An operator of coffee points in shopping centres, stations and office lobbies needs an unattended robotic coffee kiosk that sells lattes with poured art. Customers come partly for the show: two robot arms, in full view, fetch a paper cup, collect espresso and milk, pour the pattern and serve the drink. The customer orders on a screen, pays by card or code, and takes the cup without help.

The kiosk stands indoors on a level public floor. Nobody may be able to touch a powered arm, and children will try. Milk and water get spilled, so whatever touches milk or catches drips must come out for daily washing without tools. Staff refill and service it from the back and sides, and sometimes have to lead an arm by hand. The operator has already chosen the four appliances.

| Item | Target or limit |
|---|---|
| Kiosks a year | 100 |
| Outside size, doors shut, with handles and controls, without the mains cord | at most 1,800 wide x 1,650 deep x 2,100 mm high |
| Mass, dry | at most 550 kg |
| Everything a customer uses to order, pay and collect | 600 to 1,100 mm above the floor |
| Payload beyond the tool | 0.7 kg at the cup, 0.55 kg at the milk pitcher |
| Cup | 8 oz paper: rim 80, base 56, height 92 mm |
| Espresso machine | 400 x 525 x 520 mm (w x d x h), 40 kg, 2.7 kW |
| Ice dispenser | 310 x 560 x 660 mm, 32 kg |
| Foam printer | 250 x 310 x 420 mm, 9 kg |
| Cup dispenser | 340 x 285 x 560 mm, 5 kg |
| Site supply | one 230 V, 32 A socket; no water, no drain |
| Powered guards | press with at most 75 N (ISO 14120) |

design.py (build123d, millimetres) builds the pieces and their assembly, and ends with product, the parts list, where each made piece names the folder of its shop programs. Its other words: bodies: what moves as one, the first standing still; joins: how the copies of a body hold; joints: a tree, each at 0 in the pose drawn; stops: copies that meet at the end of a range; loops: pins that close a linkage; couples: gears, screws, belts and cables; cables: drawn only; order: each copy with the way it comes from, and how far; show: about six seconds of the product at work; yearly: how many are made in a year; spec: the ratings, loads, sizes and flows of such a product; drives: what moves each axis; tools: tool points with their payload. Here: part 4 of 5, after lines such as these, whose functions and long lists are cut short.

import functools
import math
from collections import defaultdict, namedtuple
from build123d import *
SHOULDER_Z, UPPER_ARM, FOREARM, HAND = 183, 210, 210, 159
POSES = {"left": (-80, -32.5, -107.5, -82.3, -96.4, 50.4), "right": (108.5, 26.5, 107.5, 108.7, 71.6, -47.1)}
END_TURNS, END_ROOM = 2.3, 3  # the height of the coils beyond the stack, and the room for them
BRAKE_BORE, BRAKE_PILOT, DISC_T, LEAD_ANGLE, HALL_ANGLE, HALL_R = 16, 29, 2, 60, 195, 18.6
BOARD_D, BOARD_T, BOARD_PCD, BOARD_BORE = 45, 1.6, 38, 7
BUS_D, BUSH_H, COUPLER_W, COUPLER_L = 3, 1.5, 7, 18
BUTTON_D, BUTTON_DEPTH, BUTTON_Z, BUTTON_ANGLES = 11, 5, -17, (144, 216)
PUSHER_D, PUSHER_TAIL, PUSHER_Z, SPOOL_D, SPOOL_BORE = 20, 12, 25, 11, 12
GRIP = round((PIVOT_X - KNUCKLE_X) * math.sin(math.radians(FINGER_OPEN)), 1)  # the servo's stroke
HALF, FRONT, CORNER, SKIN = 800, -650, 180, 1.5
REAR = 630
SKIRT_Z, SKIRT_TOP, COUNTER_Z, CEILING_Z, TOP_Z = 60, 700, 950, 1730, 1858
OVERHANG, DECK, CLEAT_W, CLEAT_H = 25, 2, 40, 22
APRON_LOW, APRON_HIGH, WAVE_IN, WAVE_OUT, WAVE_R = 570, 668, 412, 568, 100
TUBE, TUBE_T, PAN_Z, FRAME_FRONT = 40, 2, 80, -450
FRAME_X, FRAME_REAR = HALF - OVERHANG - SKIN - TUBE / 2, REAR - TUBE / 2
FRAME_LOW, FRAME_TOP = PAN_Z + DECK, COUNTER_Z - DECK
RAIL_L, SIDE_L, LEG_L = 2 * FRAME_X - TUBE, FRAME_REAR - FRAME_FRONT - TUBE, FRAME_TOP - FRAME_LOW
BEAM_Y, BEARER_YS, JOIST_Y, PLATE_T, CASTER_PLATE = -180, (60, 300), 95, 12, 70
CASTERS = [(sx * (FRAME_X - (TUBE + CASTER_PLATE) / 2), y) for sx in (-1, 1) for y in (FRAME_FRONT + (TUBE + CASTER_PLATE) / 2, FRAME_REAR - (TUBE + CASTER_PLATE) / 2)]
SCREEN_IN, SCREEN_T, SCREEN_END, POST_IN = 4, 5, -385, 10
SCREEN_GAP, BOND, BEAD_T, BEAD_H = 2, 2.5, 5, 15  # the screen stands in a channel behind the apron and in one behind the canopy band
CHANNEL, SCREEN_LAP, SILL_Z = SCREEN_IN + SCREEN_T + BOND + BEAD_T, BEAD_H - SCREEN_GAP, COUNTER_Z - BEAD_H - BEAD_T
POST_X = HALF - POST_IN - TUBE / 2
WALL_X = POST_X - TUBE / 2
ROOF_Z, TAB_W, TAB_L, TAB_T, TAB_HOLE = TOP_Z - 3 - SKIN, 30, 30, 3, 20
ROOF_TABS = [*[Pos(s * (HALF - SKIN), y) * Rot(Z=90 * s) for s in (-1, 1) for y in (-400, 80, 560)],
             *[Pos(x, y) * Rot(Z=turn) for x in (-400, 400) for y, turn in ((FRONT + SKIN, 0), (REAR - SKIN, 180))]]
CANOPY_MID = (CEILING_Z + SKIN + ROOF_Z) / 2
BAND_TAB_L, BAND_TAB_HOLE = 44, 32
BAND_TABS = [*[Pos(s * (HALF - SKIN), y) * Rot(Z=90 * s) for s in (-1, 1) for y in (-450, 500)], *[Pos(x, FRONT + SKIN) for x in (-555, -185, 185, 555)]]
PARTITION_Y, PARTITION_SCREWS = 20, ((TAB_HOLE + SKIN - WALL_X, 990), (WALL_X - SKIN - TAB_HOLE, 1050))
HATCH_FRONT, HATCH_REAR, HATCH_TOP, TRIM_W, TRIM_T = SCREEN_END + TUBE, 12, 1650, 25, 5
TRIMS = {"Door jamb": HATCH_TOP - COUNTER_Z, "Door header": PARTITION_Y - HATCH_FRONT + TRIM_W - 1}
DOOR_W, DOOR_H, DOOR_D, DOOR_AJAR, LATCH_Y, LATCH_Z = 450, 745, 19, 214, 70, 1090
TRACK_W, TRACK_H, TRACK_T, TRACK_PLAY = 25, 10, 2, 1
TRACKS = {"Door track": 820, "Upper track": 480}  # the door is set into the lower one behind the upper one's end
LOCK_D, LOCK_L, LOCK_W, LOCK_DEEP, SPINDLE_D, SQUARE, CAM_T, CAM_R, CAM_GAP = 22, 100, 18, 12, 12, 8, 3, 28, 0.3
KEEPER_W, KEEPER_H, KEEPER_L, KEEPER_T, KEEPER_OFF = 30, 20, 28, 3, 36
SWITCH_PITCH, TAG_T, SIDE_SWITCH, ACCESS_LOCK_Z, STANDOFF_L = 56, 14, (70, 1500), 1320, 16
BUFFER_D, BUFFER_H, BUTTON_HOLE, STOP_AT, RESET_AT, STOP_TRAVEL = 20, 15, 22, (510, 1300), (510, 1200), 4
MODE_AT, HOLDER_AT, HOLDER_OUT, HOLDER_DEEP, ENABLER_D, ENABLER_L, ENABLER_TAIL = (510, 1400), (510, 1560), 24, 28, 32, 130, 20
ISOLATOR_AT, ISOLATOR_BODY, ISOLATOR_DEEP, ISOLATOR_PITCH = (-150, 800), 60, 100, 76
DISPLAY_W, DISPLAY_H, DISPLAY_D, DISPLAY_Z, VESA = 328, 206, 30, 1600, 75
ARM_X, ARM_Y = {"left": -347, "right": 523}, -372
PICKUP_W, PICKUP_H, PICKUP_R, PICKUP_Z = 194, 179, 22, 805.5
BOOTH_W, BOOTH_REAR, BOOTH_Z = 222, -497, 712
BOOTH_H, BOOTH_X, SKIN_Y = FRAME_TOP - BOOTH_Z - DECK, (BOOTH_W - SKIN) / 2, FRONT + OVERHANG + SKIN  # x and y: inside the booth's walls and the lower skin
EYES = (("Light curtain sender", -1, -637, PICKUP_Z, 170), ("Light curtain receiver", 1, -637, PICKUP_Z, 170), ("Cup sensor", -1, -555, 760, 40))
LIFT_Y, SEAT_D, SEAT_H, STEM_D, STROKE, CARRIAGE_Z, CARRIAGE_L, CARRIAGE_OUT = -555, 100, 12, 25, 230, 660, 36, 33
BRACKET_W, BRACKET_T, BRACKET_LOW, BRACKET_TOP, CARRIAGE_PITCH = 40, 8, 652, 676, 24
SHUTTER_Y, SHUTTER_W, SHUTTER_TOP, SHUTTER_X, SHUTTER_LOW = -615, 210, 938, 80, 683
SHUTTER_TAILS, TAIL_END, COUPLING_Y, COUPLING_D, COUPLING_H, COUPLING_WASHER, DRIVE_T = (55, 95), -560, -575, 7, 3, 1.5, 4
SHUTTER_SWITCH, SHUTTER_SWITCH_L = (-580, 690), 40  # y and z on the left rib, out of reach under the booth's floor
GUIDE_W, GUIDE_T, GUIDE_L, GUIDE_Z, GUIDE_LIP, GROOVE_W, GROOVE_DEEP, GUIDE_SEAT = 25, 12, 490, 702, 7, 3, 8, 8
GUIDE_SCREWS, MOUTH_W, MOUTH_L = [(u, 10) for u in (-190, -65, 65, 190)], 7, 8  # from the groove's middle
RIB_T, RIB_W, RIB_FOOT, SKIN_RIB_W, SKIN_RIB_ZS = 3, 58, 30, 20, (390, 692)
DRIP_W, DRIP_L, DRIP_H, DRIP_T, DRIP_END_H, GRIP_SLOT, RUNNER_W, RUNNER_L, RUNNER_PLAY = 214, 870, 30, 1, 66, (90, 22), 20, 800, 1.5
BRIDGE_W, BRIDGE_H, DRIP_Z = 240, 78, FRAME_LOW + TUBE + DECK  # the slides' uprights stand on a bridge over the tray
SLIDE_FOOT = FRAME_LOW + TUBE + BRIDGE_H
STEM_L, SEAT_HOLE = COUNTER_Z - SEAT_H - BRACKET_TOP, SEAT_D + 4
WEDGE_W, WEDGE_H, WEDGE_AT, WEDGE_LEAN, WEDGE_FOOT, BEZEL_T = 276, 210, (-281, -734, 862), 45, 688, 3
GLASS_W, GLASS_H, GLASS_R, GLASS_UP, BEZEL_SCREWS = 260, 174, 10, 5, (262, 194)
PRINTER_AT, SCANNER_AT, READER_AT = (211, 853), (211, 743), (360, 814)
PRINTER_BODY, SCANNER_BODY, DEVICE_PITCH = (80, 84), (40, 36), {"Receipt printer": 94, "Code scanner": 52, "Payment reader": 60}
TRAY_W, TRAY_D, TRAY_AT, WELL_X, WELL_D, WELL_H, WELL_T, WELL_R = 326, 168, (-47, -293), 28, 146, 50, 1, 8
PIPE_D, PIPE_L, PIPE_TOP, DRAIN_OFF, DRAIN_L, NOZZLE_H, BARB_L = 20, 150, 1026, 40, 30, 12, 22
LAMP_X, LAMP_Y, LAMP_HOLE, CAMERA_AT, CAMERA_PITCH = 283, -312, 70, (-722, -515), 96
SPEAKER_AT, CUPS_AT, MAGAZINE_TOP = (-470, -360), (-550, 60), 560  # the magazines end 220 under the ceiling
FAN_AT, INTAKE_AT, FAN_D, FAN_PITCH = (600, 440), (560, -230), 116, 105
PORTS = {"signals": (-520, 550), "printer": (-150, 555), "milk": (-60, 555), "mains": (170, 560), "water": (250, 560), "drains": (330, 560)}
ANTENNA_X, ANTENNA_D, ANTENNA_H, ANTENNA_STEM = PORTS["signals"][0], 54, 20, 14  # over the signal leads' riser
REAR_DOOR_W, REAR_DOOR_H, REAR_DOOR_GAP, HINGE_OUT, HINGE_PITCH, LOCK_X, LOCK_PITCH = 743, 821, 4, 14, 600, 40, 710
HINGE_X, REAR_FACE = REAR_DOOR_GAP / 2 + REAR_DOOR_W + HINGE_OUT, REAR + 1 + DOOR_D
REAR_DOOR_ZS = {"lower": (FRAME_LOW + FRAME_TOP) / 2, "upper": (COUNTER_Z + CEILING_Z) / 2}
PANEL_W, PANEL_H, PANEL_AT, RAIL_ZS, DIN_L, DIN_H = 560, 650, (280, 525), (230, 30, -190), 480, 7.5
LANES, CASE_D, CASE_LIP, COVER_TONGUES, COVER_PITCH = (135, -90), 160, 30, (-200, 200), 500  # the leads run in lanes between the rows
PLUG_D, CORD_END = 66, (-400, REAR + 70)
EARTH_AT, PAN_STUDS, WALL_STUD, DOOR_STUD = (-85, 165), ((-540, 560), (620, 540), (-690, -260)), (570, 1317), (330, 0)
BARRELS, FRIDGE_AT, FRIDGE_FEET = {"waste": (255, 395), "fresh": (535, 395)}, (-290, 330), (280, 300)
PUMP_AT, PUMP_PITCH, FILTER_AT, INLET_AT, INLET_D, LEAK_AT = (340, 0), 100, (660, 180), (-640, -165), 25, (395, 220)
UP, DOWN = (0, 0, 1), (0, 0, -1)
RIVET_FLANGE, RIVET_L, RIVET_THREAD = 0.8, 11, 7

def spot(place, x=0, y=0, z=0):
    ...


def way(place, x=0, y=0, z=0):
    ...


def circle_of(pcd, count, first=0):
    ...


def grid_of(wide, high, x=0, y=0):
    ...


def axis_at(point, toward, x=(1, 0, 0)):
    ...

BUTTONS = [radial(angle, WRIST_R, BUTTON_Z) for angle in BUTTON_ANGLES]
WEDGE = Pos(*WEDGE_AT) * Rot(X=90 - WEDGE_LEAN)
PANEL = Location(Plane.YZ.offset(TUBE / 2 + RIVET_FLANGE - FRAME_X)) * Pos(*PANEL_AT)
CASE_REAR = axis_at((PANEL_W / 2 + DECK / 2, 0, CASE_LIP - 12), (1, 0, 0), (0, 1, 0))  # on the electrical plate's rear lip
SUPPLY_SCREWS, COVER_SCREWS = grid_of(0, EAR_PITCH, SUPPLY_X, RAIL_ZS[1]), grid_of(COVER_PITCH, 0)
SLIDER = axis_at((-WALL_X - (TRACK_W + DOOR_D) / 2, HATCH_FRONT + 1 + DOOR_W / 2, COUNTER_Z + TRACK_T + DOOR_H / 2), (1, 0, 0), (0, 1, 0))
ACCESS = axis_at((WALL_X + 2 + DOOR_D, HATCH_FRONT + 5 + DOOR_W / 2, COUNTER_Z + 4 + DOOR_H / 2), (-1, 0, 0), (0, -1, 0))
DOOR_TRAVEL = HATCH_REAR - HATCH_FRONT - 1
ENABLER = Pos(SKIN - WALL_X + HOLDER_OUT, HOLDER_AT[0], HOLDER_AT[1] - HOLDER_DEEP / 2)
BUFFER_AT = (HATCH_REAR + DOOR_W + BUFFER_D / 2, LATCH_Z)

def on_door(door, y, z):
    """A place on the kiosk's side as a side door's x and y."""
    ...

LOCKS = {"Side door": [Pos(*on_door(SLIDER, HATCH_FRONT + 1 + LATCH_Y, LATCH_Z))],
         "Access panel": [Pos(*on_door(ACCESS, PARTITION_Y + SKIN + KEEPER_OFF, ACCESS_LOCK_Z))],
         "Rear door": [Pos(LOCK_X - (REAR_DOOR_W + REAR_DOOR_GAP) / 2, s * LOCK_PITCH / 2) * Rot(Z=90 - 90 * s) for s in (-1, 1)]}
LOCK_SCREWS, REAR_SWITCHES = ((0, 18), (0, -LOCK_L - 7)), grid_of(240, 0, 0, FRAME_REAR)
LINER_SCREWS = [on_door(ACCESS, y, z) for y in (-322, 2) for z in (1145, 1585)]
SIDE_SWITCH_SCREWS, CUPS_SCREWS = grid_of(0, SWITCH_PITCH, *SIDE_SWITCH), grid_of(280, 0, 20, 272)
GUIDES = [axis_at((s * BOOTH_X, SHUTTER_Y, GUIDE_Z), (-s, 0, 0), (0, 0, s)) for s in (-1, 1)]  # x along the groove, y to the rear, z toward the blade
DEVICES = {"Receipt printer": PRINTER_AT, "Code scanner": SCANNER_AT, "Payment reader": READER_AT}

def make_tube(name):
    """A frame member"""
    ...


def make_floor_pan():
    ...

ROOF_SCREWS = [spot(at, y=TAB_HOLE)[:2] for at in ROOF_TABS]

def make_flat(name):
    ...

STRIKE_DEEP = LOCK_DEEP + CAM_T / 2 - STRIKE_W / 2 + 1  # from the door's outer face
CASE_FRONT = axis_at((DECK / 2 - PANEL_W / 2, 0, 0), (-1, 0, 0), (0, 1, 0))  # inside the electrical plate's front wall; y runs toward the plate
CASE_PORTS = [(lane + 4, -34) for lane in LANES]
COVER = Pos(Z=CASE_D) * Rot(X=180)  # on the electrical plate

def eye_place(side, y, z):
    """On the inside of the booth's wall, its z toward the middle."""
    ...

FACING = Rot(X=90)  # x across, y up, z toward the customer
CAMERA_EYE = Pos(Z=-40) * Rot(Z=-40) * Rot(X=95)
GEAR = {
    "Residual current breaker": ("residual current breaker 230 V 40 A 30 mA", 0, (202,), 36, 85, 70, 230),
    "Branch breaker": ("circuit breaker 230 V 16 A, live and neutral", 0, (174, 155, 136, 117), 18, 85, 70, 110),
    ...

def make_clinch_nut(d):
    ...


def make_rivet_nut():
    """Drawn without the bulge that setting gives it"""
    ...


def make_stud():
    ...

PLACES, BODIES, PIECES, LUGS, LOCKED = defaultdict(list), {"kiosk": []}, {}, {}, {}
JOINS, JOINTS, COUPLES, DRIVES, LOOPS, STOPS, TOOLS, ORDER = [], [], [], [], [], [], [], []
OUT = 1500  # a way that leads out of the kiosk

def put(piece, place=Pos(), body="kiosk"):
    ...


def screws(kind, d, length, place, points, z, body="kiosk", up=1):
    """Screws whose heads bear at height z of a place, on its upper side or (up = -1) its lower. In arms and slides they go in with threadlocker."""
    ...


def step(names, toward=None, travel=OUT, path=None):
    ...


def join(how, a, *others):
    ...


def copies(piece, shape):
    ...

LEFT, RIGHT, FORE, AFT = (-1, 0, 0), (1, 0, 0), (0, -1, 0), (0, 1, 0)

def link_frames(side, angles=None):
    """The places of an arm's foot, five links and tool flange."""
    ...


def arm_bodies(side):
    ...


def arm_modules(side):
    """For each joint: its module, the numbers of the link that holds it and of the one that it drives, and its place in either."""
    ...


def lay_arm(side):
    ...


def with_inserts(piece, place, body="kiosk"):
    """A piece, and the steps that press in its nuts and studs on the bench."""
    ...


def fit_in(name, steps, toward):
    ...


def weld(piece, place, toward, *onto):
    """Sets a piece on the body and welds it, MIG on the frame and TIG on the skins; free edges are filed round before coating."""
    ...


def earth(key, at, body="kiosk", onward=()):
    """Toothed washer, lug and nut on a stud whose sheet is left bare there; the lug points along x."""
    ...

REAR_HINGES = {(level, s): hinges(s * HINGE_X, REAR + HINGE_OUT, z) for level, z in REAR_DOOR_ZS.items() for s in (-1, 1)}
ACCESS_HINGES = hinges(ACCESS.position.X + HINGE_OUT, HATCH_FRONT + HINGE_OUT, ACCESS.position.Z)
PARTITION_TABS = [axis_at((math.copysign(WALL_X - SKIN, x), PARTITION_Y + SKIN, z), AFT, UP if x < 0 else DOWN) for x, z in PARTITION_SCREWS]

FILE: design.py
def lay_body():
    sides, ends = (-1, 1), (FRAME_FRONT, FRAME_REAR)
    low, high = FRAME_LOW + TUBE / 2, FRAME_TOP - TUBE / 2
    pan, steps = with_inserts("Floor pan", Pos(Z=PAN_Z))
    ORDER.extend(steps)
    legs = {(s, y): weld("Leg", Pos(s * FRAME_X, y, FRAME_LOW) * Rot(Z=180 * (y < 0)), UP, pan) for s in sides for y in ends}
    cross = lambda y, z: Pos(-RAIL_L / 2, y, z) * Rot(Y=90)
    rails = {}
    for z in (low, high):
        for y in ends:
            rails[y, z] = weld("Door sill" if (y, z) == (FRAME_REAR, low) else "Cross rail", cross(y, z), UP, legs[-1, y], legs[1, y], *[pan] * (z == low))
        for s in sides:
            rails[s, z] = weld("Side rail", Pos(s * FRAME_X, FRAME_FRONT + TUBE / 2, z) * Rot(X=-90) * Rot(Z=-90 * s), UP, *[legs[s, y] for y in ends], *[pan] * (z == low))
        for x, y in CASTERS * (z == low):
            weld("Caster plate", Pos(x, y, FRAME_LOW), UP, pan, rails[1 if x > 0 else -1, low], rails[ends[y > 0], low])
    joist = weld("Cross rail", cross(JOIST_Y, low), UP, pan, rails[-1, low], rails[1, low])
    for s in sides:
        runner = Pos(s * (DRIP_W / 2 + RUNNER_PLAY + DECK), SKIN_Y + DRIP_L - RUNNER_L / 2, FRAME_LOW + TUBE) * Rot(Z=90 + 90 * s) * FACING
        weld("Tray runner", runner, FORE, rails[FRAME_FRONT, low], joist)
    bridge = weld("Tray bridge", Pos(0, FRAME_FRONT, FRAME_LOW + TUBE), FORE, rails[FRAME_FRONT, low])
    for x, _ in grid_of(FRIDGE_FEET[0], 0, FRIDGE_AT[0]):
        weld("Fridge bearer", Pos(x, JOIST_Y + TUBE / 2, low) * Rot(X=-90) * Rot(Z=90), UP, pan)
    beams = [weld("Cross rail", cross(y, high), UP, rails[-1, high], rails[1, high]) for y in (BEAM_Y, *BEARER_YS)]
    for x in (0, SHUTTER_X):
        weld("Slide upright", Pos(x, FRAME_FRONT, SLIDE_FOOT), FORE, bridge, rails[FRAME_FRONT, high])
    for y, _ in grid_of(PANEL_W - TUBE, 0, PANEL_AT[0]):
        weld("Panel upright", Pos(-FRAME_X, y, FRAME_LOW + TUBE) * Rot(Z=90), LEFT, rails[-1, low], rails[-1, high])
    for x in ARM_X.values():
        weld("Arm shelf", Pos(x, ARM_Y, FRAME_TOP - PLATE_T), UP, rails[FRAME_FRONT, high], beams[0])
    counter = weld("Counter", Pos(Z=FRAME_TOP), UP, *[rails[key, high] for key in (*sides, *ends)], *beams)
    # Booth, floor and ribs are welded on one jig, which plugs both of the seat's holes and is screwed to the guides' eight threads.
    booth = weld("Booth", Pos(Z=BOOTH_Z + DECK), FORE, counter)
    floor = weld("Booth floor", Pos(Z=BOOTH_Z), FORE, booth)
    ribs = [weld("Front rib", Location(Plane.YZ.offset(s * (BOOTH_X + RIB_T / 2) - RIB_T / 2)), FORE, pan, floor) for s in sides]
    ribs += [weld("Skin rib", Pos(s * (BOOTH_X + RIB_T), SKIN_Y + SKIN_RIB_W / 2, z) * Rot(Y=90 * s), FORE, rib) for s, rib in zip(sides, ribs) for z in SKIN_RIB_ZS]
    skin = weld("Lower skin", Pos(), FORE, pan, floor, *ribs, *legs.values())
    beads = [weld("Screen bead", Pos(Z=COUNTER_Z - BEAD_H), FORE, counter)]
    sill = weld("Screen sill", Pos(Z=SILL_Z), FORE, *beads)
    tab, z = (OVERHANG + SKIN) / 2, SKIRT_TOP - CLEAT_H - 2
    tabs = [weld("Cleat", Pos(s * 540, FRONT + tab, z), FORE, skin) for s in sides]
    tabs += [weld("Cleat", Pos(s * (HALF - tab), y, z) * Rot(Z=90), (s, 0, 0), skin) for s in sides for y in (-400, 560)]
    apron = weld("Apron", Pos(), FORE, counter, sill, booth, *tabs)
    wedge = weld("Screen wedge", Pos(), FORE, apron)
    for s in sides:
        weld("Wedge cheek", Plane.YZ.offset(WEDGE_AT[0] + s * (WEDGE_W - SKIN) / 2 - SKIN / 2), FORE, wedge, apron)
    posts = {(s, y): weld("Post", Pos(s * POST_X, y, COUNTER_Z) * Rot(Z=180 * (y < 0)), UP, counter) for s in sides for y in (SCREEN_END + TUBE / 2, FRAME_REAR)}
    walls = [weld(name, Location(Plane.YZ.offset(s * (WALL_X - SKIN / 2) - SKIN / 2)), UP, counter, *[p for (t, _), p in posts.items() if t == s]) for s, name in zip(sides, ("Door wall", "Side wall"))]
    track = Pos(-WALL_X - TRACK_W / 2, HATCH_FRONT, COUNTER_Z) * FACING
    weld("Door track", track * Pos(Z=-TRACKS["Door track"] / 2), LEFT, counter)
    weld("Upper track", track * Pos(0, DOOR_H + 2 * TRACK_T + TRACK_PLAY, -TRACKS["Upper track"] / 2) * Rot(Z=180), LEFT, walls[0])  # tacked with the door and a shim in place
    weld("Strike", Pos(SLIDER.position.X + STRIKE_DEEP, HATCH_FRONT, LATCH_Z - KEEPER_T / 2), LEFT, posts[-1, SCREEN_END + TUBE / 2])
    for s, wall in zip(sides, walls):
        trim = Pos(s * (WALL_X - SKIN - TRIM_T / 2), HATCH_FRONT - TRIM_W / 2, COUNTER_Z)
        weld("Door jamb", trim, UP, wall)
        weld("Door header", trim * Pos(0, -TRIM_W / 2, TRIMS["Door jamb"] + TRIM_W / 2) * Rot(X=-90), UP, wall)
    feet = [weld("Cleat", Pos(s * (WALL_X - SKIN - CLEAT_W / 2 - 1), PARTITION_Y + tab, COUNTER_Z), UP, counter) for s in sides]
    for at, wall in zip(PARTITION_TABS, walls):
        weld("Tab", at, UP, wall)
    partition = weld("Partition", Plane.XZ.offset(-PARTITION_Y - SKIN), UP, *feet, *walls)
    weld("Keeper", axis_at((ACCESS.position.X - LOCK_DEEP + CAM_GAP, PARTITION_Y + SKIN, ACCESS_LOCK_Z), AFT, UP), RIGHT, partition, walls[1])
    weld("Display bracket", Pos(0, PARTITION_Y, DISPLAY_Z), AFT, partition)
    ceiling = weld("Ceiling", Pos(Z=CEILING_Z), UP, partition, *walls, *posts.values())
    weld("Cross rail", cross(BEAM_Y, CEILING_Z + SKIN + TUBE / 2), UP, ceiling)
    beads.append(weld("Screen bead", Pos(Z=CEILING_Z), FORE, ceiling))
    for (level, s), pins in REAR_HINGES.items():
        for at in pins:
            weld("Hinge pin", at, AFT, (legs if level == "lower" else posts)[s, FRAME_REAR])
    for at in ACCESS_HINGES:
        weld("Hinge pin", at, RIGHT, posts[1, SCREEN_END + TUBE / 2])
    for z, turn, onto in ((FRAME_LOW + TUBE, 0, rails[FRAME_REAR, low]), (FRAME_TOP - TUBE, 180, rails[FRAME_REAR, high]), (COUNTER_Z, 0, counter), (CEILING_Z, 180, ceiling)):
        for s in sides:
            weld("Keeper", Pos(s * LOCK_X, REAR_FACE - LOCK_DEEP + CAM_GAP, z) * Rot(Y=turn), AFT, onto)
    return counter, apron, wedge, ceiling, pan, beads


def fasten(piece, place, toward, kind, d, length, points, z, up=1, path=None):
    """Sets a unit in place and screws it down."""
    ORDER.extend([step(name := put(piece, place), toward, path=path), step(screws(kind, d, length, place, points, z, up=up), way(place, z=up), length + 10, path and [way(place, z=up * (length + 10)), *path])])
    return name


def lay_slide(name, unit, rated, peak, x, piece, t, length):
    """A slide with the bracket on its carriage; it comes in past the left of the uprights."""
    at = Pos(x, FRAME_FRONT - TUBE / 2, CARRIAGE_Z)
    slide, carriage = put(unit[0], at), put(unit[1], at, name)
    JOINTS.append({"name": name, "type": "slide", "on": "kiosk", "moves": name, "at": spot(at, y=-22), "axis": DOWN, "range": [0, STROKE]})
    STOPS.extend({"joint": name, "at": end, "between": [carriage, slide]} for end in (0, STROKE))
    DRIVES.append({"joint": name, "by": [slide, carriage], "rated": rated, "peak": peak, "speed": 120, "brake": True})
    bench = [step([slide, carriage]), step(put(piece, Pos(x), name), FORE, 50), step(screws("Cap screw", 4, length, at * FACING, grid_of(CARRIAGE_PITCH, 0), CARRIAGE_OUT + t, name), FORE, 80)]
    ORDER.extend([{"group": f"{name} unit", "steps": bench}, step(f"@{name} unit", path=[(-x - TUBE - 5, 0, 0), (0, OUT, 0)]),
                  step(screws("Cap screw", 4, 10, at * FACING, [(0, 0), (0, -STROKE)], -TUBE_T, up=-1), AFT, 70)])


def lay_pickup():
    """Shutter and lift. The guides alone steer the blade: its tail floats between the drive's arm and a washer."""
    aft = (0, OUT, 0)
    for s, at in zip((-1, 1), GUIDES):
        ORDER.append(step(put("Shutter guide", at), path=[(0, 0, -GUIDE_L / 2), (0, 80, 0), (s * 40, 0, 0), aft]))
        for point in GUIDE_SCREWS:  # through the hatch, or from the rear
            x, _, z = spot(at, *point, GUIDE_SEAT)
            out = [(-x, 0, 0), (0, 0, PICKUP_Z - z), (0, -200, 0)] if z > BOOTH_Z else [(-60 - x, 0, 0), aft]
            ORDER.append(step(screws("Button screw", 4, 12, at, [point], GUIDE_SEAT), path=out))
    blade, edge = put("Shutter", Pos(), "shutter"), put("Shutter edge", Pos(0, SHUTTER_Y, SHUTTER_TOP), "shutter")
    tag = put("Switch tag", Pos(10 - SHUTTER_TAILS[1], SHUTTER_SWITCH[0], SHUTTER_LOW + DECK) * Rot(Z=90), "shutter")
    join("glue", blade, edge, tag)
    at = eye_place(-1, *SHUTTER_SWITCH)
    ORDER.extend([step(put("Shutter switch", at), path=[way(at, z=20), aft]),
                  step(screws("Button screw", 3, 8, at, grid_of(SHUTTER_SWITCH_L - 12, 0), -RIB_T, up=-1), LEFT, 20),
                  {"group": "blade", "steps": [step(blade), step(edge, UP, 20), step(tag, UP, 20)]}, step("@blade", path=[(0, 0, -GUIDE_L - 5), (0, 70, 0), (-250, 0, 0), aft])])
    # The shutter's small motor can't press with more than 60 N, under the 75 N that ISO 14120 allows a powered guard.
    lay_slide("shutter", ("Shutter slide", "Shutter carriage"), 40, 60, SHUTTER_X, "Shutter arm", DRIVE_T, 10)
    coupling, below = Pos(SHUTTER_X, COUPLING_Y, SHUTTER_LOW), [(0, 0, -60), (-SHUTTER_X - 60, 0, 0), aft]
    ORDER.extend([step(put("Coupling spacer", coupling, "shutter"), path=below), step(put("Coupling washer", coupling * Pos(Z=-COUPLING_WASHER), "shutter"), path=below),
                  step(screws("Cap screw", 4, 10, coupling, [(0, 0)], -COUPLING_WASHER, "shutter", -1), path=below)])
    lay_slide("lift", ("Slide", "Slide carriage"), 100, 150, 0, "Lift bracket", BRACKET_T, 16)
    stem, below = Pos(0, LIFT_Y, BRACKET_TOP), [(0, 0, -40), (-60, 0, 0), aft]
    ORDER.extend([step(put("Lift stem", stem, "lift"), path=[(0, 0, 290), (0, -OUT, 0)]), step(put("Stem washer", stem * Pos(Z=-BRACKET_T - 2), "lift"), path=below),
                  step(screws("Cap screw", 6, 20, stem, [(0, 0)], -BRACKET_T - 2, "lift", -1), path=below),
                  step(put("Cup seat", stem * Pos(Z=STEM_L), "lift"), path=[(0, 0, 40), (0, -OUT, 0)])])


def lay_drip_tray():
    at = Pos(0, SKIN_Y + DECK + DRIP_L / 2, DRIP_Z)
    trough, ends = put("Drip tray", at), [put("Tray end", at * Rot(Z=turn) * Pos(Y=-DRIP_L / 2) * FACING) for turn in (0, 180)]
    join("weld", trough, *ends)  # TIG
    join("rests", trough, "Tray runner-1", "Tray runner-2")
    ORDER.extend([{"group": "drip tray", "steps": [step(trough), step(ends, UP, 40)]}, step("@drip tray", path=[(0, 280, 0), (0, 0, 40), (0, OUT, 0)])])


def two_way(name, kind, on, at, axis, end, moving, fixed, **more):
    """A knob or handle that its unit's own detents hold at either end."""
    JOINTS.append({"name": name, "type": kind, "on": on, "moves": name, "at": spot(at), "axis": axis, "range": [0, end], "holds_by": [moving, fixed], **more})
    STOPS.extend({"joint": name, "at": stop, "between": [moving, fixed]} for stop in (0, end))


def lay_lock(name, door, at, cam, points, **more):
    """The steps that fit a lock. It stands open; a quarter turn locks it, and its cam then lies at the angle points."""
    turned, inward = at * Rot(Z=90), way(at, z=1)
    latch, handle = put("Door latch", at, door), put("Door handle", turned, name)
    two_way(name, "hinge", door, at, way(at, z=-1), 90, handle, latch, **more)
    LOCKED[name] = 90
    return [step([latch, handle], way(at, z=-1), 40), step(screws("Button screw", 4, 6, at, LOCK_SCREWS, SKIN, door), inward, 20),
            step(put(cam, turned * Rot(Z=points) * Pos(Z=LOCK_DEEP), name), inward, 20), step(put("Wide washer", at * Pos(Z=LOCK_DEEP + CAM_T), name), inward, 20),
            step(screws("Button screw", 5, 10, at, [(0, 0)], LOCK_DEEP + CAM_T + 2, name), inward, 20)]


def lay_door(name, piece, face, tag_at, cam="Door cam", points=0, **more):
    """A door, and the steps that fit its locks and its switch's tag on the bench."""
    door, bench = with_inserts(piece, face, name)
    for k, at in enumerate(LOCKS[piece], 1):
        bench += lay_lock(f"{name} lock {k}", name, face * at, cam, points, **more)
    bench.append(step(tag := put("Switch tag", tag_at, name), way(face, z=1), 30))
    join("glue", door, tag)
    return door, bench


def hang(name, door, bench, pins, side, end, away):
    """Welds a door's leaves on first, and hangs it while it stands open. Open, it stays where the hand leaves it."""
    leaves = [put("Hinge leaf", at * Rot(Z=90 - 90 * side), name) for at in pins]
    join("weld", door, *leaves)
    hinge = {"at": spot(pins[0]), "axis": (0, 0, -side)}
    ORDER.extend([{"group": name, "steps": [bench[0], step(leaves, (side, 0, 0), 30), *bench[1:]]}, step(f"@{name}", path=[(0, 0, 27), away]) | {"turn": hinge | {"angle": 90}}])
    JOINTS.append({"name": name, "type": "hinge", "on": "kiosk", "moves": name, **hinge, "range": [0, end], "lifts_off": True, "holds_by": "hand"})


def lay_side_doors():
    """The left door slides, and hooks into the front post; the right one swings. Beside each is a stop button."""
    face = SLIDER * Pos(DOOR_AJAR)
    door, bench = lay_door("side door", "Side door", face, face * Pos(*on_door(SLIDER, *SIDE_SWITCH), SKIN), "Door hook", after={"side door": -DOOR_AJAR - 1})
    ORDER.extend([{"group": "side door", "steps": bench}, step("@side door", path=[(0, TRACKS["Upper track"] - DOOR_AJAR, 0), (0, 0, TRACK_H - 1), (-100, 0, 0)])])
    buffer = fasten("Door stop", axis_at((-WALL_X, *BUFFER_AT), LEFT, UP), LEFT, "Button screw", 4, 8, [(0, 0)], 4)
    JOINTS.append({"name": "side door", "type": "slide", "on": "kiosk", "moves": "side door", "at": spot(face), "axis": AFT, "range": [-DOOR_AJAR - 1, DOOR_TRAVEL - DOOR_AJAR]})
    STOPS.extend({"joint": "side door", "at": end, "between": [door, stop]} for end, stop in zip(JOINTS[-1]["range"], ("Post-1", buffer)))
    door, bench = lay_door("right door", "Access panel", ACCESS, ACCESS * Pos(*on_door(ACCESS, *SIDE_SWITCH), SKIN))
    bench += [step(put("Door liner", ACCESS * Pos(Z=STANDOFF_L), "right door"), LEFT, 30), step(screws("Button screw", 4, 8, ACCESS, LINER_SCREWS, STANDOFF_L + SKIN, "right door"), LEFT, 20)]
    hang("right door", door, bench, ACCESS_HINGES, 1, 181, (200, 0, 0))
    for s, name in ((-1, "left stop"), (1, "right stop")):
        at = axis_at((s * (WALL_X - SKIN), *SIDE_SWITCH), (-s, 0, 0), UP)
        fasten("Door switch", at, None, "Button screw", 4, 8, grid_of(SWITCH_PITCH, 0), 4, path=[(-s * 15, 0, 0), (0, OUT, 0)])
        at = axis_at((s * WALL_X, *STOP_AT), (s, 0, 0), UP)
        button, knob = put("Stop button", at), put("Stop knob", at, name)
        two_way(name, "slide", "kiosk", at, (-s, 0, 0), STOP_TRAVEL, knob, button)
        ORDER.extend([step([button, knob], (s, 0, 0), 60), step(put("Button nut", at * Pos(Z=-SKIN - 5)), (-s, 0, 0), 45)])
    for name, key_at in (("Reset switch", RESET_AT), ("Mode switch", MODE_AT)):
        at = axis_at((-WALL_X, *key_at), LEFT, UP)
        ORDER.extend([step(put(name, at), LEFT, 60), step(put("Button nut", at * Pos(Z=-SKIN - 5)), RIGHT, 45)])
    holder = fasten("Grip holder", axis_at((SKIN - WALL_X, *HOLDER_AT), RIGHT, AFT), None, "Button screw", 4, 8, grid_of(SWITCH_PITCH, 0), 4, path=[(50, 0, 0), (0, OUT, 0)])
    ORDER.append(step(grip := put("Enabling grip", ENABLER), path=[(0, 0, HOLDER_DEEP + 2), (60, 0, 0), (0, OUT, 0)]))
    join("rests", grip, holder)


def lay_screen(beads):
    """The screen is lifted over the apron's edge into its channel. The canopy band is then lowered round its top, so that steel holds both edges both ways."""
    over_apron = [(0, 0, BEAD_H), (0, -OUT, 0)]
    screen, tapes = put("Clear screen", Pos(Z=COUNTER_Z - SCREEN_LAP)), [put("Glazing tape", Pos(Z=z)) for z in (COUNTER_Z - SCREEN_LAP, CEILING_Z)]
    ORDER.extend([step(tapes[0], path=over_apron), step(tapes[1], FORE), step(screen, path=over_apron)])
    for tape, bead in zip(tapes, beads):  # thick enough to follow the acrylic's growth; its liner is drawn out once the screen stands
        join("glue", tape, bead, screen)
    band, back = put("Canopy band", Pos(Z=CEILING_Z)), put("Canopy back", Pos(0, REAR, CANOPY_MID) * FACING)
    low, high = [put("Band tab", Pos(Z=CEILING_Z + STANDOFF_L) * at) for at in BAND_TABS], [put("Tab", Pos(Z=ROOF_Z) * at * Rot(Y=180)) for at in ROOF_TABS]
    join("weld", band, back, *low)  # tacked on the body, welded and coated apart
    for tab, at in zip(high, ROOF_TABS):
        join("weld", tab, back if at.position.Y > FRAME_REAR else band)
    fit_in(band, [step(band), step(back, AFT, 50), step(low, UP, 150), step(high, UP, 50)], UP)
    ORDER.append(step([name for at in BAND_TABS for name in screws("Button screw", 4, 8, at, [(0, BAND_TAB_HOLE)], CEILING_Z + STANDOFF_L + TAB_T)], UP, 20))
    at = axis_at((ANTENNA_X, REAR, CANOPY_MID), AFT)
    ORDER.extend([step(put("Antenna", at), AFT, 60), step(put("Button nut", at * Pos(Z=-SKIN - 5)), FORE, 45)])
    roof, rafter = put("Roof", Pos(Z=ROOF_Z)), put("Cross rail", Pos(-RAIL_L / 2, 0, ROOF_Z - TUBE / 2) * Rot(Y=90))
    fit_in(roof, [step(roof), step(rafter, DOWN, 50)], UP)
    join("weld", roof, rafter)
    ORDER.append(step(screws("Button screw", 4, 6, Pos(), ROOF_SCREWS, ROOF_Z + SKIN), UP, 20))

def lay_fittings(counter, apron, wedge, ceiling, pan, beads):
    over_rail, forward = [(0, 0, 80), (0, OUT, 0)], [(0, 0, -60), (0, -OUT, 0)]
    ORDER.append(step([put("Caster", Pos(x, y)) for x, y in CASTERS], DOWN, 30))
    ORDER.append(step(strip_ := put("Light strip", Pos(Y=FRONT + SKIN + 4)), DOWN, 700))
    join("glue", apron, strip_)
    for name, side, y, z, length in EYES:
        at, drop = eye_place(side, y, z), [(0, 0, PICKUP_Z - z)] * (z > PICKUP_Z)
        ORDER.extend([step(put(name, at), path=[way(at, z=70), *drop, (0, -200, 0)]),
                      step(screws("Button screw", 3, 6, at, grid_of(length - 12, 0), -SKIN, up=-1), path=[way(at, z=-20), *drop, (0, OUT, 0)])])
    for name, (x, z) in DEVICES.items():
        at = Pos(x, FRONT, z) * FACING
        ORDER.extend([step([put(name, at), *[put("Scanner funnel", at) for _ in range(name == "Code scanner")]], FORE, 100),
                      step(screws("Button screw", 3, 5, at, grid_of(DEVICE_PITCH[name], 0), -SKIN, up=-1), AFT, 20)])
    ORDER.append(step(glass := put("Touchscreen", WEDGE * Pos(Y=GLASS_UP)), way(WEDGE, z=1), 60))
    join("glue", wedge, glass)  # foam tape
    fasten("Bezel", WEDGE, way(WEDGE, z=1), "Button screw", 3, 6, grid_of(*BEZEL_SCREWS), BEZEL_T)
    lay_pickup()
    # the rinser
    well_at = Pos(WELL_X, TRAY_AT[1], COUNTER_Z - WELL_H)
    tray, well, drain = put("Rinser tray", Pos(*TRAY_AT, COUNTER_Z)), put("Rinser well", well_at), put("Rinser drain", well_at * Pos(DRAIN_OFF, 0, -DRAIN_L))
    pipe, nozzle = put("Rinser pipe", Pos(WELL_X, TRAY_AT[1], PIPE_TOP - PIPE_L)), put("Rinser nozzle", Pos(WELL_X, TRAY_AT[1], PIPE_TOP))
    join("weld", well, tray, drain, pipe)  # TIG
    join("weld", pipe, nozzle, barb := put("Rinser barb", Pos(WELL_X, TRAY_AT[1], PIPE_TOP - PIPE_L)))
    join("glue", tray, counter)  # food-grade silicone
    ORDER.extend([{"group": "rinser", "steps": [step(well), step(drain, DOWN, 40), step(pipe, UP, 160), step(nozzle, UP, 20), step(barb, DOWN, 20), step(tray, UP, 120)]},
                  step("@rinser", path=[(0, 0, 110), (0, -OUT, 0)])])
    # under the counter
    bench, rails = with_inserts("Electrical plate", PANEL)[1] + earth("plate", PANEL * Pos(*EARTH_AT, DECK)), []
    for key, at, turn in zip(("lower left", "lower right", "frame"), PAN_STUDS, (0, 180, 0)):
        ORDER.extend(earth(key, Pos(*at, FRAME_LOW) * Rot(Z=turn), onward=over_rail))
    for key, s in (("upper left", -1), ("upper right", 1)):
        ORDER.extend(earth(key, axis_at((s * (WALL_X - SKIN), *WALL_STUD), (-s, 0, 0), DOWN), onward=[(0, OUT, 0)]))
    for z in RAIL_ZS:
        rails.append(put("DIN rail", PANEL * Pos(0, z, DECK)))
        bench += [step(rails[-1], RIGHT, 30), step(screws("Button screw", 4, 6, PANEL, grid_of(DIN_L - 20, 0, 0, z), DECK + 1), RIGHT, 30)]
    for name, (_, row, along, *_) in GEAR.items():
        bench.append(step(gear := [put(name, PANEL * Pos(x, RAIL_ZS[row], DECK)) for x in along], RIGHT, 200))
        join("snap", rails[row], *gear)
    bench += [step(screws("Button screw", 4, 6, PANEL, SUPPLY_SCREWS, DECK + 2), RIGHT, 200), step([put("Counter grommet", PANEL * CASE_FRONT * Pos(*at)) for at in CASE_PORTS], FORE, 20)]
    ORDER.extend([{"group": "electrics", "steps": bench}, step("@electrics", path=[(20, 0, 0), (0, OUT, 0)]),
                  step(screws("Button screw", 4, 12, PANEL, grid_of(PANEL_W - TUBE, PANEL_H - 40), DECK), RIGHT, 20),
                  step(put("Mains gland", Pos(*INLET_AT, PAN_Z)), DOWN, 30), step(put("Gland nut", Pos(*INLET_AT, FRAME_LOW)), path=over_rail)])
    ORDER.extend([step(put("Electrical cover", PANEL * COVER), AFT), step(screws("Button screw", 4, 6, PANEL * CASE_REAR, COVER_SCREWS, SKIN), AFT, 20)])
    at = axis_at((-HALF, *ISOLATOR_AT), LEFT, UP)
    isolator, knob = put("Main isolator", at), put("Isolator knob", at, "isolator")
    two_way("isolator", "hinge", "kiosk", at, LEFT, 90, knob, isolator)
    ORDER.extend([step([isolator, knob], LEFT, 130), step(screws("Button screw", 4, 6, at, grid_of(ISOLATOR_PITCH, ISOLATOR_PITCH), -SKIN, up=-1), RIGHT, 20),
                  step(leak := put("Leak sensor", Pos(*LEAK_AT, FRAME_LOW)), path=over_rail)])
    join("glue", pan, leak)
    for name, at in (("Pump", PUMP_AT), ("Water filter", FILTER_AT)):
        fasten(name, Pos(*at, FRAME_LOW), None, "Button screw", 4, 8, grid_of(PUMP_PITCH, 0), 3, path=over_rail)
    fasten("Fan", Pos(*INTAKE_AT, FRAME_LOW), None, "Cap screw", 4, 30, grid_of(FAN_PITCH, FAN_PITCH), 25, path=over_rail)
    ORDER.append(step(fridge := put("Refrigerator", Pos(*FRIDGE_AT, FRAME_LOW + TUBE + 12)), path=over_rail))
    join("rests", fridge, "Fridge bearer-1", "Fridge bearer-2")
    # ceiling and partition
    under = lambda x, y: Pos(x, y, CEILING_Z) * Rot(X=180)
    fasten("Fan", under(*FAN_AT), None, "Cap screw", 4, 30, grid_of(FAN_PITCH, FAN_PITCH), 25, path=[(0, 0, -20), (0, OUT, 0)])
    for at in REAR_SWITCHES:
        for place, length in ((under(*at), 8), (Pos(*at, FRAME_LOW + TUBE + RIVET_FLANGE) * Rot(Z=180), 16)):
            fasten("Door switch", place, AFT, "Button screw", 4, length, grid_of(SWITCH_PITCH, 0), 4)
    for at in BARRELS.values():  # changed together, so the waste barrel can't run over
        ORDER.append(step(barrel := put("Barrel", Pos(*at, FRAME_LOW)), path=over_rail))
        join("rests", barrel, pan)
    ORDER.append(step(strainer := put("Strainer", Pos(*BARRELS["fresh"], FRAME_LOW + 2)), path=[(0, 0, 450), (0, OUT, 0)]))
    join("rests", strainer, barrel)
    lay_drip_tray()
    for name, at in (("Downlight", (-LAMP_X, LAMP_Y)), ("Downlight", (LAMP_X, LAMP_Y)), ("Speaker", SPEAKER_AT)):
        ORDER.append(step(unit := put(name, Pos(*at, CEILING_Z)), path=forward))
        join("snap", ceiling, unit)
    eye = Pos(*CAMERA_AT, CEILING_Z)
    ORDER.extend([step([put("Camera", eye), put("Camera lens", eye * CAMERA_EYE)], path=forward), step(screws("Button screw", 3, 8, eye, grid_of(0, CAMERA_PITCH), -4, up=-1), DOWN, 20)])
    fasten("Rear display", Pos(0, PARTITION_Y, DISPLAY_Z) * FACING, FORE, "Button screw", 4, 8, grid_of(VESA, VESA), -DISPLAY_D - SKIN, -1)
    ORDER.extend([step([put("Counter grommet", Pos(x, y, FRAME_TOP)) for x, y in PORTS.values()], UP, 20), step(put("Skin grommet", Pos(*PORTS["signals"], CEILING_Z + SKIN) * Rot(X=180)), DOWN, 20),
                  step(put("Skin grommet", Pos(WEDGE_AT[0], FRONT, READER_AT[1]) * Rot(X=-90)), AFT, 20)])
    ORDER.extend(step(screws("Button screw", 4, 6, at, [(0, TAB_HOLE)], -SKIN, up=-1), FORE, 20) for at in PARTITION_TABS)
    lay_side_doors()
    # the appliances; the espresso machine is lifted over the keepers
    fasten("Cup dispenser", Pos(*CUPS_AT, COUNTER_Z), None, "Button screw", 4, 8, CUPS_SCREWS, 3, path=[(0, 0, 4), (0, OUT, 0)])
    for at, lifted, *parts in ((Pos(-203, 25), 4, "Foam printer shell", "Foam printer"), (Pos(155, 0), KEEPER_H + 4, "Espresso machine", "Espresso front"), (Pos(540, 20), 4, "Ice dispenser", "Ice dispenser front")):
        at = Pos(Z=COUNTER_Z) * at
        unit = [put(name, at) for name in parts]
        for s in (-1, 1) * ("Espresso machine" in parts):
            unit += [put("Espresso dial", at * Pos(s * 126, 20, 388) * FACING), put("Espresso light", at * Pos(s * 89))]
        ORDER.append(step(unit, path=[(0, 0, lifted), (0, OUT, 0)]))
        join("rests", unit[0], counter)
    for side in POSES:
        lay_arm(side)
    lay_screen(beads)
    ORDER.append(step(put("Mains plug", Pos(*CORD_END, PLUG_D / 2) * Rot(Y=90)), UP, 100))
    for (level, s), pins in REAR_HINGES.items():  # each is locked by key at both of its free corners, and opens without power
        name, face = f"{level} {'left' if s < 0 else 'right'} door", Pos(s * (REAR_DOOR_W + REAR_DOOR_GAP) / 2, REAR_FACE, REAR_DOOR_ZS[level]) * FACING
        tag_at = Pos(s * REAR_SWITCHES[1][0], REAR_FACE - SKIN, FRAME_LOW + TUBE + 12 if level == "lower" else CEILING_Z - 12) * FACING
        door, bench = lay_door(name, "Rear door", face * Rot(Z=90 - 90 * s), tag_at, points=90)
        hang(name, door, bench + earth(name, face * Pos(s * DOOR_STUD[0], 0, SKIN) * Rot(Z=-90), name), pins, s, 188, (0, 200, 0))


lay_fittings(*lay_body())


# ---------------------------------------------------------------- leads and hoses
CABLES, BEND, EARTH = [], 3.4, "green plastic"
PLUG_R, PLUG_H, LOOP_H = 19.5, 3, 5.7  # the bus plug of a driver board, and how high its soldered wires stand
PADS_R, PADS_PITCH, PADS_ANGLE, BUS_WIRES = 16, 4.6, -63, (1.3, 1.3, 0.8, 0.8)
BUTTON_PLUG, MOTOR_PLUG_R = (-3.4, 18.2), 17.4  # on the driver board
LANE_Z, TRUNK_X, RISER_X = 26, 255, -PANEL_W / 2 - 50  # over the electrical plate, past the ends of its rails, and outside its front wall
RUN_Z, LOFT_Z = 900, 1795  # the runs under the counter and in the canopy, tied to the rails; the ties are left out


def lay_cable(d, corners, finish="black rubber"):
    """A lead from corner to corner, each (body, point), bent at BEND diameters."""
    points = [Vector(p) for _, p in corners]
    runs = [(b - a).normalized() for a, b in zip(points, points[1:])]
    through = [(corners[0][0], points[0], runs[0])]
    for (body, _), p, u, v in zip(corners[1:], points[1:], runs, runs[1:]):
        back = BEND * d * math.tan(math.radians(u.get_angle(v)) / 2)
        through += [(body, p - u * back, u), (body, p + v * back, v)]
    through.append((corners[-1][0], points[-1], runs[-1]))
    apart = [b for a, b in zip(through, through[1:]) if (b[1] - a[1]).length > 0.1]
    CABLES.append({"d": d, "finish": finish, "through": [[body, [round(v, 2) for v in p], [round(v, 4) for v in u]] for body, p, u in [through[0], *apart]]})


def wire(d, *points, finish="black rubber"):
    lay_cable(d, [("kiosk", p) for p in points], finish)


def wire_arm(side):
    """The bus goes from board to board: two AWG 20 wires for 48 V and two AWG 28 for CAN, loose in a PTFE sleeve so that they can twist.
    A module's own lead is threaded through its shaft bare end first and soldered to its board on the bench, so no plug has to pass a tube.
    Its other end plugs into a coupler, the next board or the servo; the coupler under the foot draws up through the bush when an arm is changed."""
    f, body, modules = link_frames(side), arm_bodies(side), arm_modules(side)
    inside = lambda k, *corners: [(body[k], spot(f[k], 0, y, z)) for y, z in corners]
    shaft, plug = [], []
    for k, (m, a, b, at, out) in enumerate(modules):
        top, pads = m.board_z - BOARD_T, at * Rot(Z=PADS_ANGLE)
        shaft.append([(body[a], spot(at, z=top - 1)), (body[b], spot(out, z=m.out_z))])
        plug.append([(body[a], spot(at, -PLUG_R, 0, top - PLUG_H))])
        for n, (d, end) in enumerate(zip(BUS_WIRES, circle_of(1.6, 4, -135)) if k < 5 or side == "left" else ()):
            pad = (PADS_R, (n - 1.5) * PADS_PITCH)
            lay_cable(d, [(body[a], spot(pads, *xy, top - z)) for xy, z in ((pad, 0), (pad, LOOP_H), (end, LOOP_H), (end, 1))], "black plastic")
        out_of_motor = lambda place, r, z: [(body[a], spot(place, *p)) for p in ((m.lead_r, 0, m.stator_z - END_TURNS), (m.lead_r, 0, m.board_z + 11.5), (r, 0, m.board_z + z + 1.5), (r, 0, m.board_z + z))]
        for x, y in circle_of(1.2, 3):
            lay_cable(1, out_of_motor(at * Pos(x, y) * Rot(Z=LEAD_ANGLE), MOTOR_PLUG_R, 6), "red plastic")
        lay_cable(1.5, out_of_motor(at * Rot(Z=HALL_ANGLE), HALL_R, 4.5), "grey plastic")
        for turn in (10, 17):
            start = [(18.5, m.spacer)] if m.boss else [(15, 10.4), (18.5, 10.4)]
            lay_cable(1, [(body[a], spot(at * Rot(Z=LEAD_ANGLE + turn), r, 0, m.board_z + z)) for r, z in (*start, (18.5, 6))], "yellow plastic")
    lay_cable(BUS_D, shaft[0] + [("kiosk", p) for p in from_gear("Arm controller", side == "right", (ARM_X[side], ARM_Y))[::-1]])
    lay_cable(BUS_D, plug[0] + inside(1, (34, 98.6), (34, 120), (53.6, 146)) + plug[1])
    lay_cable(BUS_D, shaft[1] + inside(2, (-45, 0), (-45, 88), (30, 112), (47, 150), (47, UPPER_ARM)) + shaft[2][::-1])
    lay_cable(BUS_D, plug[2] + inside(3, (-48.6, 28), (-36, 46), (-36, 67)) + plug[3])
    lay_cable(BUS_D, shaft[3] + inside(4, (0, -62), (28, -46), (40, -32)) + plug[4])
    lay_cable(BUS_D, shaft[4] + inside(5, (-37, 0), (-37, 32), (-30, 52), (-30, 70)) + plug[5])
    m, a, _, at, _ = modules[5]
    over = at * Rot(Z=LEAD_ANGLE - 180) * Pos(Z=m.board_z - BOARD_T - LOOP_H)
    for signal, at in enumerate(BUTTONS):
        for pin, off in ((signal - 1, -0.9), (1, 0.9)):  # the plug's third pin is common
            lay_cable(0.9, [(body[a], spot(over * Pos(*BUTTON_PLUG), pin)), (body[a], spot(over)), shaft[5][1], (body[6], spot(f[6], z=BUTTON_Z + off)), (body[6], spot(f[6] * Pos(Z=off) * at, z=-BUTTON_DEPTH))], "grey plastic")
    if side == "left":
        lay_cable(BUS_D, shaft[5] + [(body[6], spot(f[6], z=4 - PUSHER_TAIL))])


def on_panel(name, k, lane):
    """From a terminal of a unit on the rails into the lane above (1) or below (-1) its row."""
    _, row, along, wide, high, *_ = GEAR[name]
    x, n = along[k] + (len(CABLES) % 2 - 0.5) * wide / 2, len(CABLES) % 5
    return [(x, RAIL_ZS[row] + lane * high / 2, LANE_Z), (x, LANES[row - (lane > 0)] + 2 * n, LANE_Z)]


def link_gear(d, a, b, ka=0, kb=0, finish="black rubber"):
    """A lead between two units; one that skips a row goes round the end of the rails."""
    rows = GEAR[a][1], GEAR[b][1]
    lane = 1 if rows[1] < rows[0] else -1
    start, end = on_panel(a, ka, lane), on_panel(b, kb, -lane if rows[0] != rows[1] else lane)
    round_end = [(TRUNK_X, p[1][1], LANE_Z) for p in (start, end)] * (abs(rows[0] - rows[1]) == 2)
    facing = abs(rows[0] - rows[1]) == 1 and abs(start[0][0] - end[0][0]) < 2 * BEND * d
    wire(d, *[spot(PANEL, *p) for p in ([start[0], end[0]] if facing else start + round_end + end[::-1])], finish=finish)


def from_gear(name, k, to):
    """From a unit along its lane, out by a grommet, up and along under the counter to the point (x, y)."""
    start, n = on_panel(name, k, 1 if GEAR[name][1] else -1), len(CABLES) % 6
    out = (RISER_X - 2 * n, start[1][1], LANE_Z)
    x, y, _ = spot(PANEL, *out)
    z = RUN_Z - 7 * n - 60 * (to in PORTS.values())
    return [*[spot(PANEL, *p) for p in (*start, out)], (x, y, z), (to[0], y, z), (*to, z)]


def wire_kiosk():
    def feed(d, name, k, to, *rest):
        """rest: the corners after (x, y), where None keeps a coordinate."""
        points = from_gear(name, k, to)
        for p in rest:
            points.append(tuple(old if new is None else new for old, new in zip(points[-1], p)))
        wire(d, *points)

    x, y = INLET_AT
    wire(12, (*CORD_END, PLUG_D / 2), (CORD_END[0] - 80, CORD_END[1], PLUG_D / 2), (x, CORD_END[1], 6), (x, y, 6), (x, y, ISOLATOR_AT[1]), (ISOLATOR_DEEP - HALF, y, ISOLATOR_AT[1]), finish="white rubber")
    for d, name, off, finish in ((10, "Residual current breaker", 12, "black rubber"), (5, "Earth bar", -12, EARTH)):
        start = [spot(PANEL, *p) for p in on_panel(name, 0, -1)]
        x, y, z = start[1][0], ISOLATOR_AT[0] + off, start[1][2]
        wire(d, *start, (x, y, z), (x, y, ISOLATOR_AT[1] - ISOLATOR_BODY / 2), finish=finish)
    lug = lambda key: [(LUGS[key][0], spot(LUGS[key][1], along, 0, 2.5)) for along in (13, 40)]
    terminal = on_panel("Earth bar", 0, -1)[0]
    lay_cable(4, lug("plate") + [("kiosk", spot(PANEL, *p)) for p in ((terminal[0], EARTH_AT[1], LANE_Z), terminal)], EARTH)
    lay_cable(4, lug("frame") + [("kiosk", p) for p in from_gear("Earth bar", 0, (PAN_STUDS[2][0] + 40, PAN_STUDS[2][1]))[::-1]], EARTH)
    for name, k in (("Appliance terminal", 0), ("Appliance terminal", 1), ("Terminal block", 0), ("Drive supply", 0), ("Logic supply", 0), ("Control supply", 0)):
        link_gear(3, "Earth bar", name, 0, k, EARTH)
    for key in (f"{level} {side}" for level in REAR_DOOR_ZS for side in ("left", "right")):
        start, end = lug(key), lug(f"{key} door")
        low = end[1][1][2] - 120
        lay_cable(4, [*start, ("kiosk", (*start[1][1][:2], low)), (end[1][0], (*end[1][1][:2], low)), end[0]], EARTH)
    for row in (*[(4, "Residual current breaker", "Branch breaker", 0, k) for k in (3, 2, 1, 0)], (4, "Branch breaker", "Terminal block", 2),
                (5, "Branch breaker", "Drive supply", 3), (5, "Terminal block", "Logic supply"), (5, "Terminal block", "Control supply"),
                (6, "Drive supply", "Fuse block"), (3, "Hatch relay", "Safety relay"), (5, "Control supply", "Fuse block"),
                (4, "Fuse block", "Relay module"), (4, "Logic fuse block", "Computer"), (4, "Logic fuse block", "Router"), (4, "Computer", "Router"), (4, "Computer", "Relay module"),
                *[row for relay in ("Safety relay", "Hatch relay") for row in ((4, "Fuse block", relay), (3, "Relay module", relay))],
                *[row for k in (0, 1) for row in ((5, "Branch breaker", "Appliance terminal", k, k),
                                                  (5, "Fuse block", "Drive contactor"), (5, "Drive contactor", "Drive contactor", 0, 1), (5, "Drive contactor", "Arm controller", 1, k),
                                                  (3, "Fuse block", "Arm controller", 0, k), (4, "Router", "Arm controller", 0, k), (3, "Safety relay", "Arm controller", 0, k),
                                                  (4, "Fuse block", "Stepper driver", 0, k), (3, "Computer", "Stepper driver", 0, k), (3, "Safety relay", "Stepper driver", 0, k),
                                                  (3, "Safety relay", "Drive contactor", 0, k), (3, "Hatch relay", "Stepper driver", 0, k))]):
        link_gear(*row)
    z_to = lambda z: (None, None, z)
    y_to = lambda y: (None, y, None)
    x_to = lambda x: (x, None, None)
    for k, (x, side) in enumerate(((0, -1), (SHUTTER_X, 1))):
        feed(6, "Stepper driver", k, (x + side * 150, -491), z_to(372), x_to(x + side * 21))
    feed(6, "Computer", 0, (WEDGE_AT[0], -480), (None, -560, READER_AT[1]), y_to(spot(WEDGE, 0, -56, -12)[1]))
    for (x, z), back in zip(DEVICES.values(), (55, 35, 0)):
        feed(4, "Computer", 0, (x, -480), (None, -560, z), y_to(FRONT + back))
    feed(3, "Logic fuse block", 0, (-600, FRONT + SKIN + 2), z_to(APRON_LOW + 16))
    for name, side, y, z, *_ in (*EYES, ("Shutter switch", -1, *SHUTTER_SWITCH)):
        feed(3, "Relay module" if name == "Cup sensor" else "Hatch relay", 0, (side * 140, y), z_to(z), x_to(spot(eye_place(side, y, z), z=-6)[0]))
    feed(5, "Relay module", 0, (PUMP_AT[0], PUMP_AT[1] + 110), z_to(FRAME_LOW + 45), y_to(PUMP_AT[1] + 60))
    feed(3, "Relay module", 0, (INTAKE_AT[0] + 100, INTAKE_AT[1]), z_to(FRAME_LOW + 12), x_to(INTAKE_AT[0] + 60))
    feed(3, "Relay module", 0, LEAK_AT, z_to(FRAME_LOW + 12))
    feed(3, "Relay module", 0, (BARRELS["fresh"][0] + 8, BARRELS["fresh"][1]), z_to(FRAME_LOW + 42))
    feed(7, "Terminal block", 0, (-510, 60), z_to(200), x_to(-400), y_to(120))
    up, wall, plug = PORTS["signals"], WALL_X - SKIN - 10, WALL_X - 38
    for x, y in REAR_SWITCHES:
        feed(4, "Safety relay", 0, (-480, y - 38), z_to(FRAME_LOW + TUBE + 10), x_to(x), y_to(y - 20))
        feed(4, "Safety relay", 0, up, z_to(CEILING_Z - 12), x_to(x), y_to(y - 20))
    feed(4, "Safety relay", 0, up, z_to(SIDE_SWITCH[1]), x_to(-wall), y_to(SIDE_SWITCH[0] + 20))
    feed(4, "Safety relay", 0, up, z_to(HATCH_TOP), x_to(wall), y_to(SIDE_SWITCH[0] + 60), z_to(SIDE_SWITCH[1]), y_to(SIDE_SWITCH[0] + 20))
    x, y, z = spot(ENABLER, z=-ENABLER_TAIL)
    feed(5, "Safety relay", 0, up, z_to(z - 70), y_to(y), x_to(x), z_to(z))
    for y, z in (STOP_AT, RESET_AT, MODE_AT):
        feed(3, "Safety relay", 0, up, z_to(z), y_to(y), x_to(-plug))
    feed(3, "Safety relay", 0, up, z_to(HATCH_TOP), x_to(plug - 11), y_to(STOP_AT[0]), z_to(STOP_AT[1]), x_to(plug))
    feed(3, "Relay module", 0, up, z_to(CEILING_Z - 30), x_to(FAN_AT[0] - 100), (None, FAN_AT[1], CEILING_Z - 12), x_to(FAN_AT[0] - 60))
    feed(4, "Relay module", 0, up, z_to(COUNTER_Z + 250), y_to(320))
    feed(6, "Computer", 0, up, z_to(DISPLAY_Z - 80), x_to(0), y_to(PARTITION_Y + DISPLAY_D))
    feed(5, "Router", 0, up, z_to(LOFT_Z), (*CAMERA_AT, None), z_to(CEILING_Z))
    for source, at in (("Logic fuse block", (-LAMP_X, LAMP_Y)), ("Logic fuse block", (LAMP_X, LAMP_Y)), ("Computer", SPEAKER_AT)):
        feed(4, source, 0, up, z_to(LOFT_Z), (*at, None), z_to(CEILING_Z + 34))
    # Foam printer, espresso machine and ice dispenser: a three-core mains lead each, and a control lead that starts it and brings back ready, done and fault.
    feed(7, "Terminal block", 0, PORTS["printer"], z_to(1050), y_to(325))
    feed(5, "Router", 0, PORTS["printer"], z_to(1100), y_to(325))
    feed(8, "Appliance terminal", 0, PORTS["mains"], z_to(1050), y_to(520))
    feed(5, "Computer", 0, PORTS["mains"], z_to(1090), y_to(520))
    feed(7, "Appliance terminal", 1, PORTS["mains"], z_to(1120), (385, 540, None))
    feed(4, "Relay module", 0, PORTS["mains"], z_to(1160), (385, 540, None))
    link_gear(5, "Logic supply", "Logic fuse block")
    feed(5, "Router", 0, up, z_to(CANOPY_MID), y_to(REAR - ANTENNA_STEM))
    # Water, milk and drains. Each hose is pushed over its barb or pipe, and drawn up to the tip; all but the milk hose are clamped
    hose = lambda *points: wire(8, *points, finish="#dfe8ec plastic")
    (px, py), (fx, fy), (wx, wy), head = PUMP_AT, FILTER_AT, PORTS["water"], FRAME_LOW + 82
    hose((*BARRELS["fresh"], FRAME_LOW + 52), (*BARRELS["fresh"], 600), (px + 22, py - 75, 600), (px + 22, py - 75, head))
    hose((px, py - 75, head), (px, py - 75, 480), (fx, fy, 480), (fx, fy, FRAME_LOW + 335))
    hose((px - 22, py - 75, head), (px - 22, py - 75, 760), (WELL_X, TRAY_AT[1], 760), (WELL_X, TRAY_AT[1], PIPE_TOP - PIPE_L - BARB_L))
    for off, *end in ((-9, (wx - 9, wy, 1010), (wx - 9, 520, 1010)), (9, (wx + 9, wy, 1070), (385, 540, 1070))):
        hose((fx + off, fy + 26, FRAME_LOW + 320), (fx + off, fy + 90, FRAME_LOW + 320), (fx + off, fy + 90, 780), (wx + off, wy, 840), *end)
    hose((-200, 400, FRAME_LOW + TUBE + 492), (-200, 400, 700), (*PORTS["milk"], 760), (*PORTS["milk"], 1100), (40, PORTS["milk"][1], 1100), (40, 520, 1100))
    (bx, by), (dx, dy), drain = BARRELS["waste"], PORTS["drains"], (WELL_X + DRAIN_OFF, TRAY_AT[1])
    wire(25, (*drain, COUNTER_Z - WELL_H - DRAIN_L), (*drain, 770), (bx, by - 10, 620), (bx, by - 10, 490), finish="grey plastic")
    for off, *start in ((-9, (dx - 9, 520, 1000), (dx - 9, dy, 1000)), (9, (385, dy - 8, 1030), (dx + 9, dy - 8, 1030))):
        wire(10, *start, (*start[1][:2], 760), (bx + off, by + 14, 640), (bx + off, by + 14, 490), finish="grey plastic")


for arm in POSES:
    wire_arm(arm)
wire_kiosk()

# ---------------------------------------------------------------- one drink
STATIONS = {
    "left": {"home": POSES["left"], "before cups": (-21, -54, -103, -82, -93, 66), "cups": (-61, -62, -88, -142, -65, 72), "before spout": (-138, -26, -120, -165, -56, 81),
             "spout": (-142, -67, -45, -190, -22, 99), "tilted": (-146, -35, -128, -139, -77, 59), "level": (-146, -35, -128, -139, -77, 79),
             "over lift": (-171, -36, -124, -115, -81, 72), "lift": (-170.4, -68.9, -111.5, -115.6, -90.2, 90.4), "off lift": (-150, -69, -116, -95, -90, 95), "risen": (-150, -35, -129, -95, -88, 74)},
    "right": {"home": POSES["right"], "before wand": (166, 31, 117, 249, 78, -120), "wand": (141, 38, 103, 228, 62, -118), "raised": (161, -3, 124, 231, 44, -132), "over cup": (156, 10, 111, 163, 33, -76),
              "pour": (161, 14, 116, 175, 40, -145), "poured": (161, 14, 116, 175, 40, -180), "over rinser": (178, 34, 104, 197, 50, -281), "rinser": (178, 58, 100, 194, 69, -275)}}


SHOW, SPEEDS, NOW = [], {drive["joint"]: drive["speed"] for drive in DRIVES}, defaultdict(float)


def go(left, right, **others):
    """One move, half as long again as its slowest drive needs at full speed."""
    ends = {f"{side} J{k + 1}": round(q - POSES[side][k], 1) for side, name in (("left", left), ("right", right)) for k, q in enumerate(STATIONS[side][name])} | others
    SHOW.append({"move": ends, "seconds": round(1.5 * max(abs(end - NOW[joint]) / SPEEDS[joint] for joint, end in ends.items()), 1)})
    NOW.update(ends)


SHOW += [{"move": {"side door": -DOOR_AJAR - 1}, "seconds": 1}, {"move": LOCKED, "seconds": 0.5}]  # nothing runs until the doors are shut
go("before cups", "home", grip=GRIP)
go("cups", "home")
go("cups", "home", grip=0)
go("before cups", "home")
go("home", "home")
go("before spout", "before wand")
go("spout", "wand")
SHOW.append({"light": True, "seconds": 0.5})
go("before spout", "before wand")
go("level", "raised")  # the pitcher rises behind the cup before it comes over the rim
go("tilted", "over cup")
go("tilted", "pour")
go("level", "poured")
go("over lift", "over rinser")
go("lift", "rinser")
go("lift", "rinser", grip=GRIP)
go("off lift", "rinser")
go("risen", "over rinser", lift=STROKE)
go("risen", "over cup", grip=0)
go("home", "home")
SHOW.append({"move": {"shutter": 0}, "seconds": 0.6})  # the brakes close and the contactors drop
go("home", "home", shutter=STROKE)
go("home", "home", shutter=0)
go("home", "home", lift=0)


if __name__ == "__main__":
    assembly = Compound(children=[
        *copies("Floor pan", make_floor_pan()),  # Floor pan
        *copies("Clinch nut M4", make_clinch_nut(4)),  # Clinch nut M4
        *copies("Stud M4", make_stud()),  # Stud M4
        *copies("Leg", make_tube("Leg")),  # Leg
        *copies("Cross rail", make_tube("Cross rail")),  # Cross rail
        *copies("Door sill", make_tube("Door sill")),  # Door sill
        *copies("Rivet nut M4", make_rivet_nut()),  # Rivet nut M4
        *copies("Side rail", make_tube("Side rail")),  # Side rail
        *copies("Caster plate", make_flat("Caster plate")),  # Caster plate
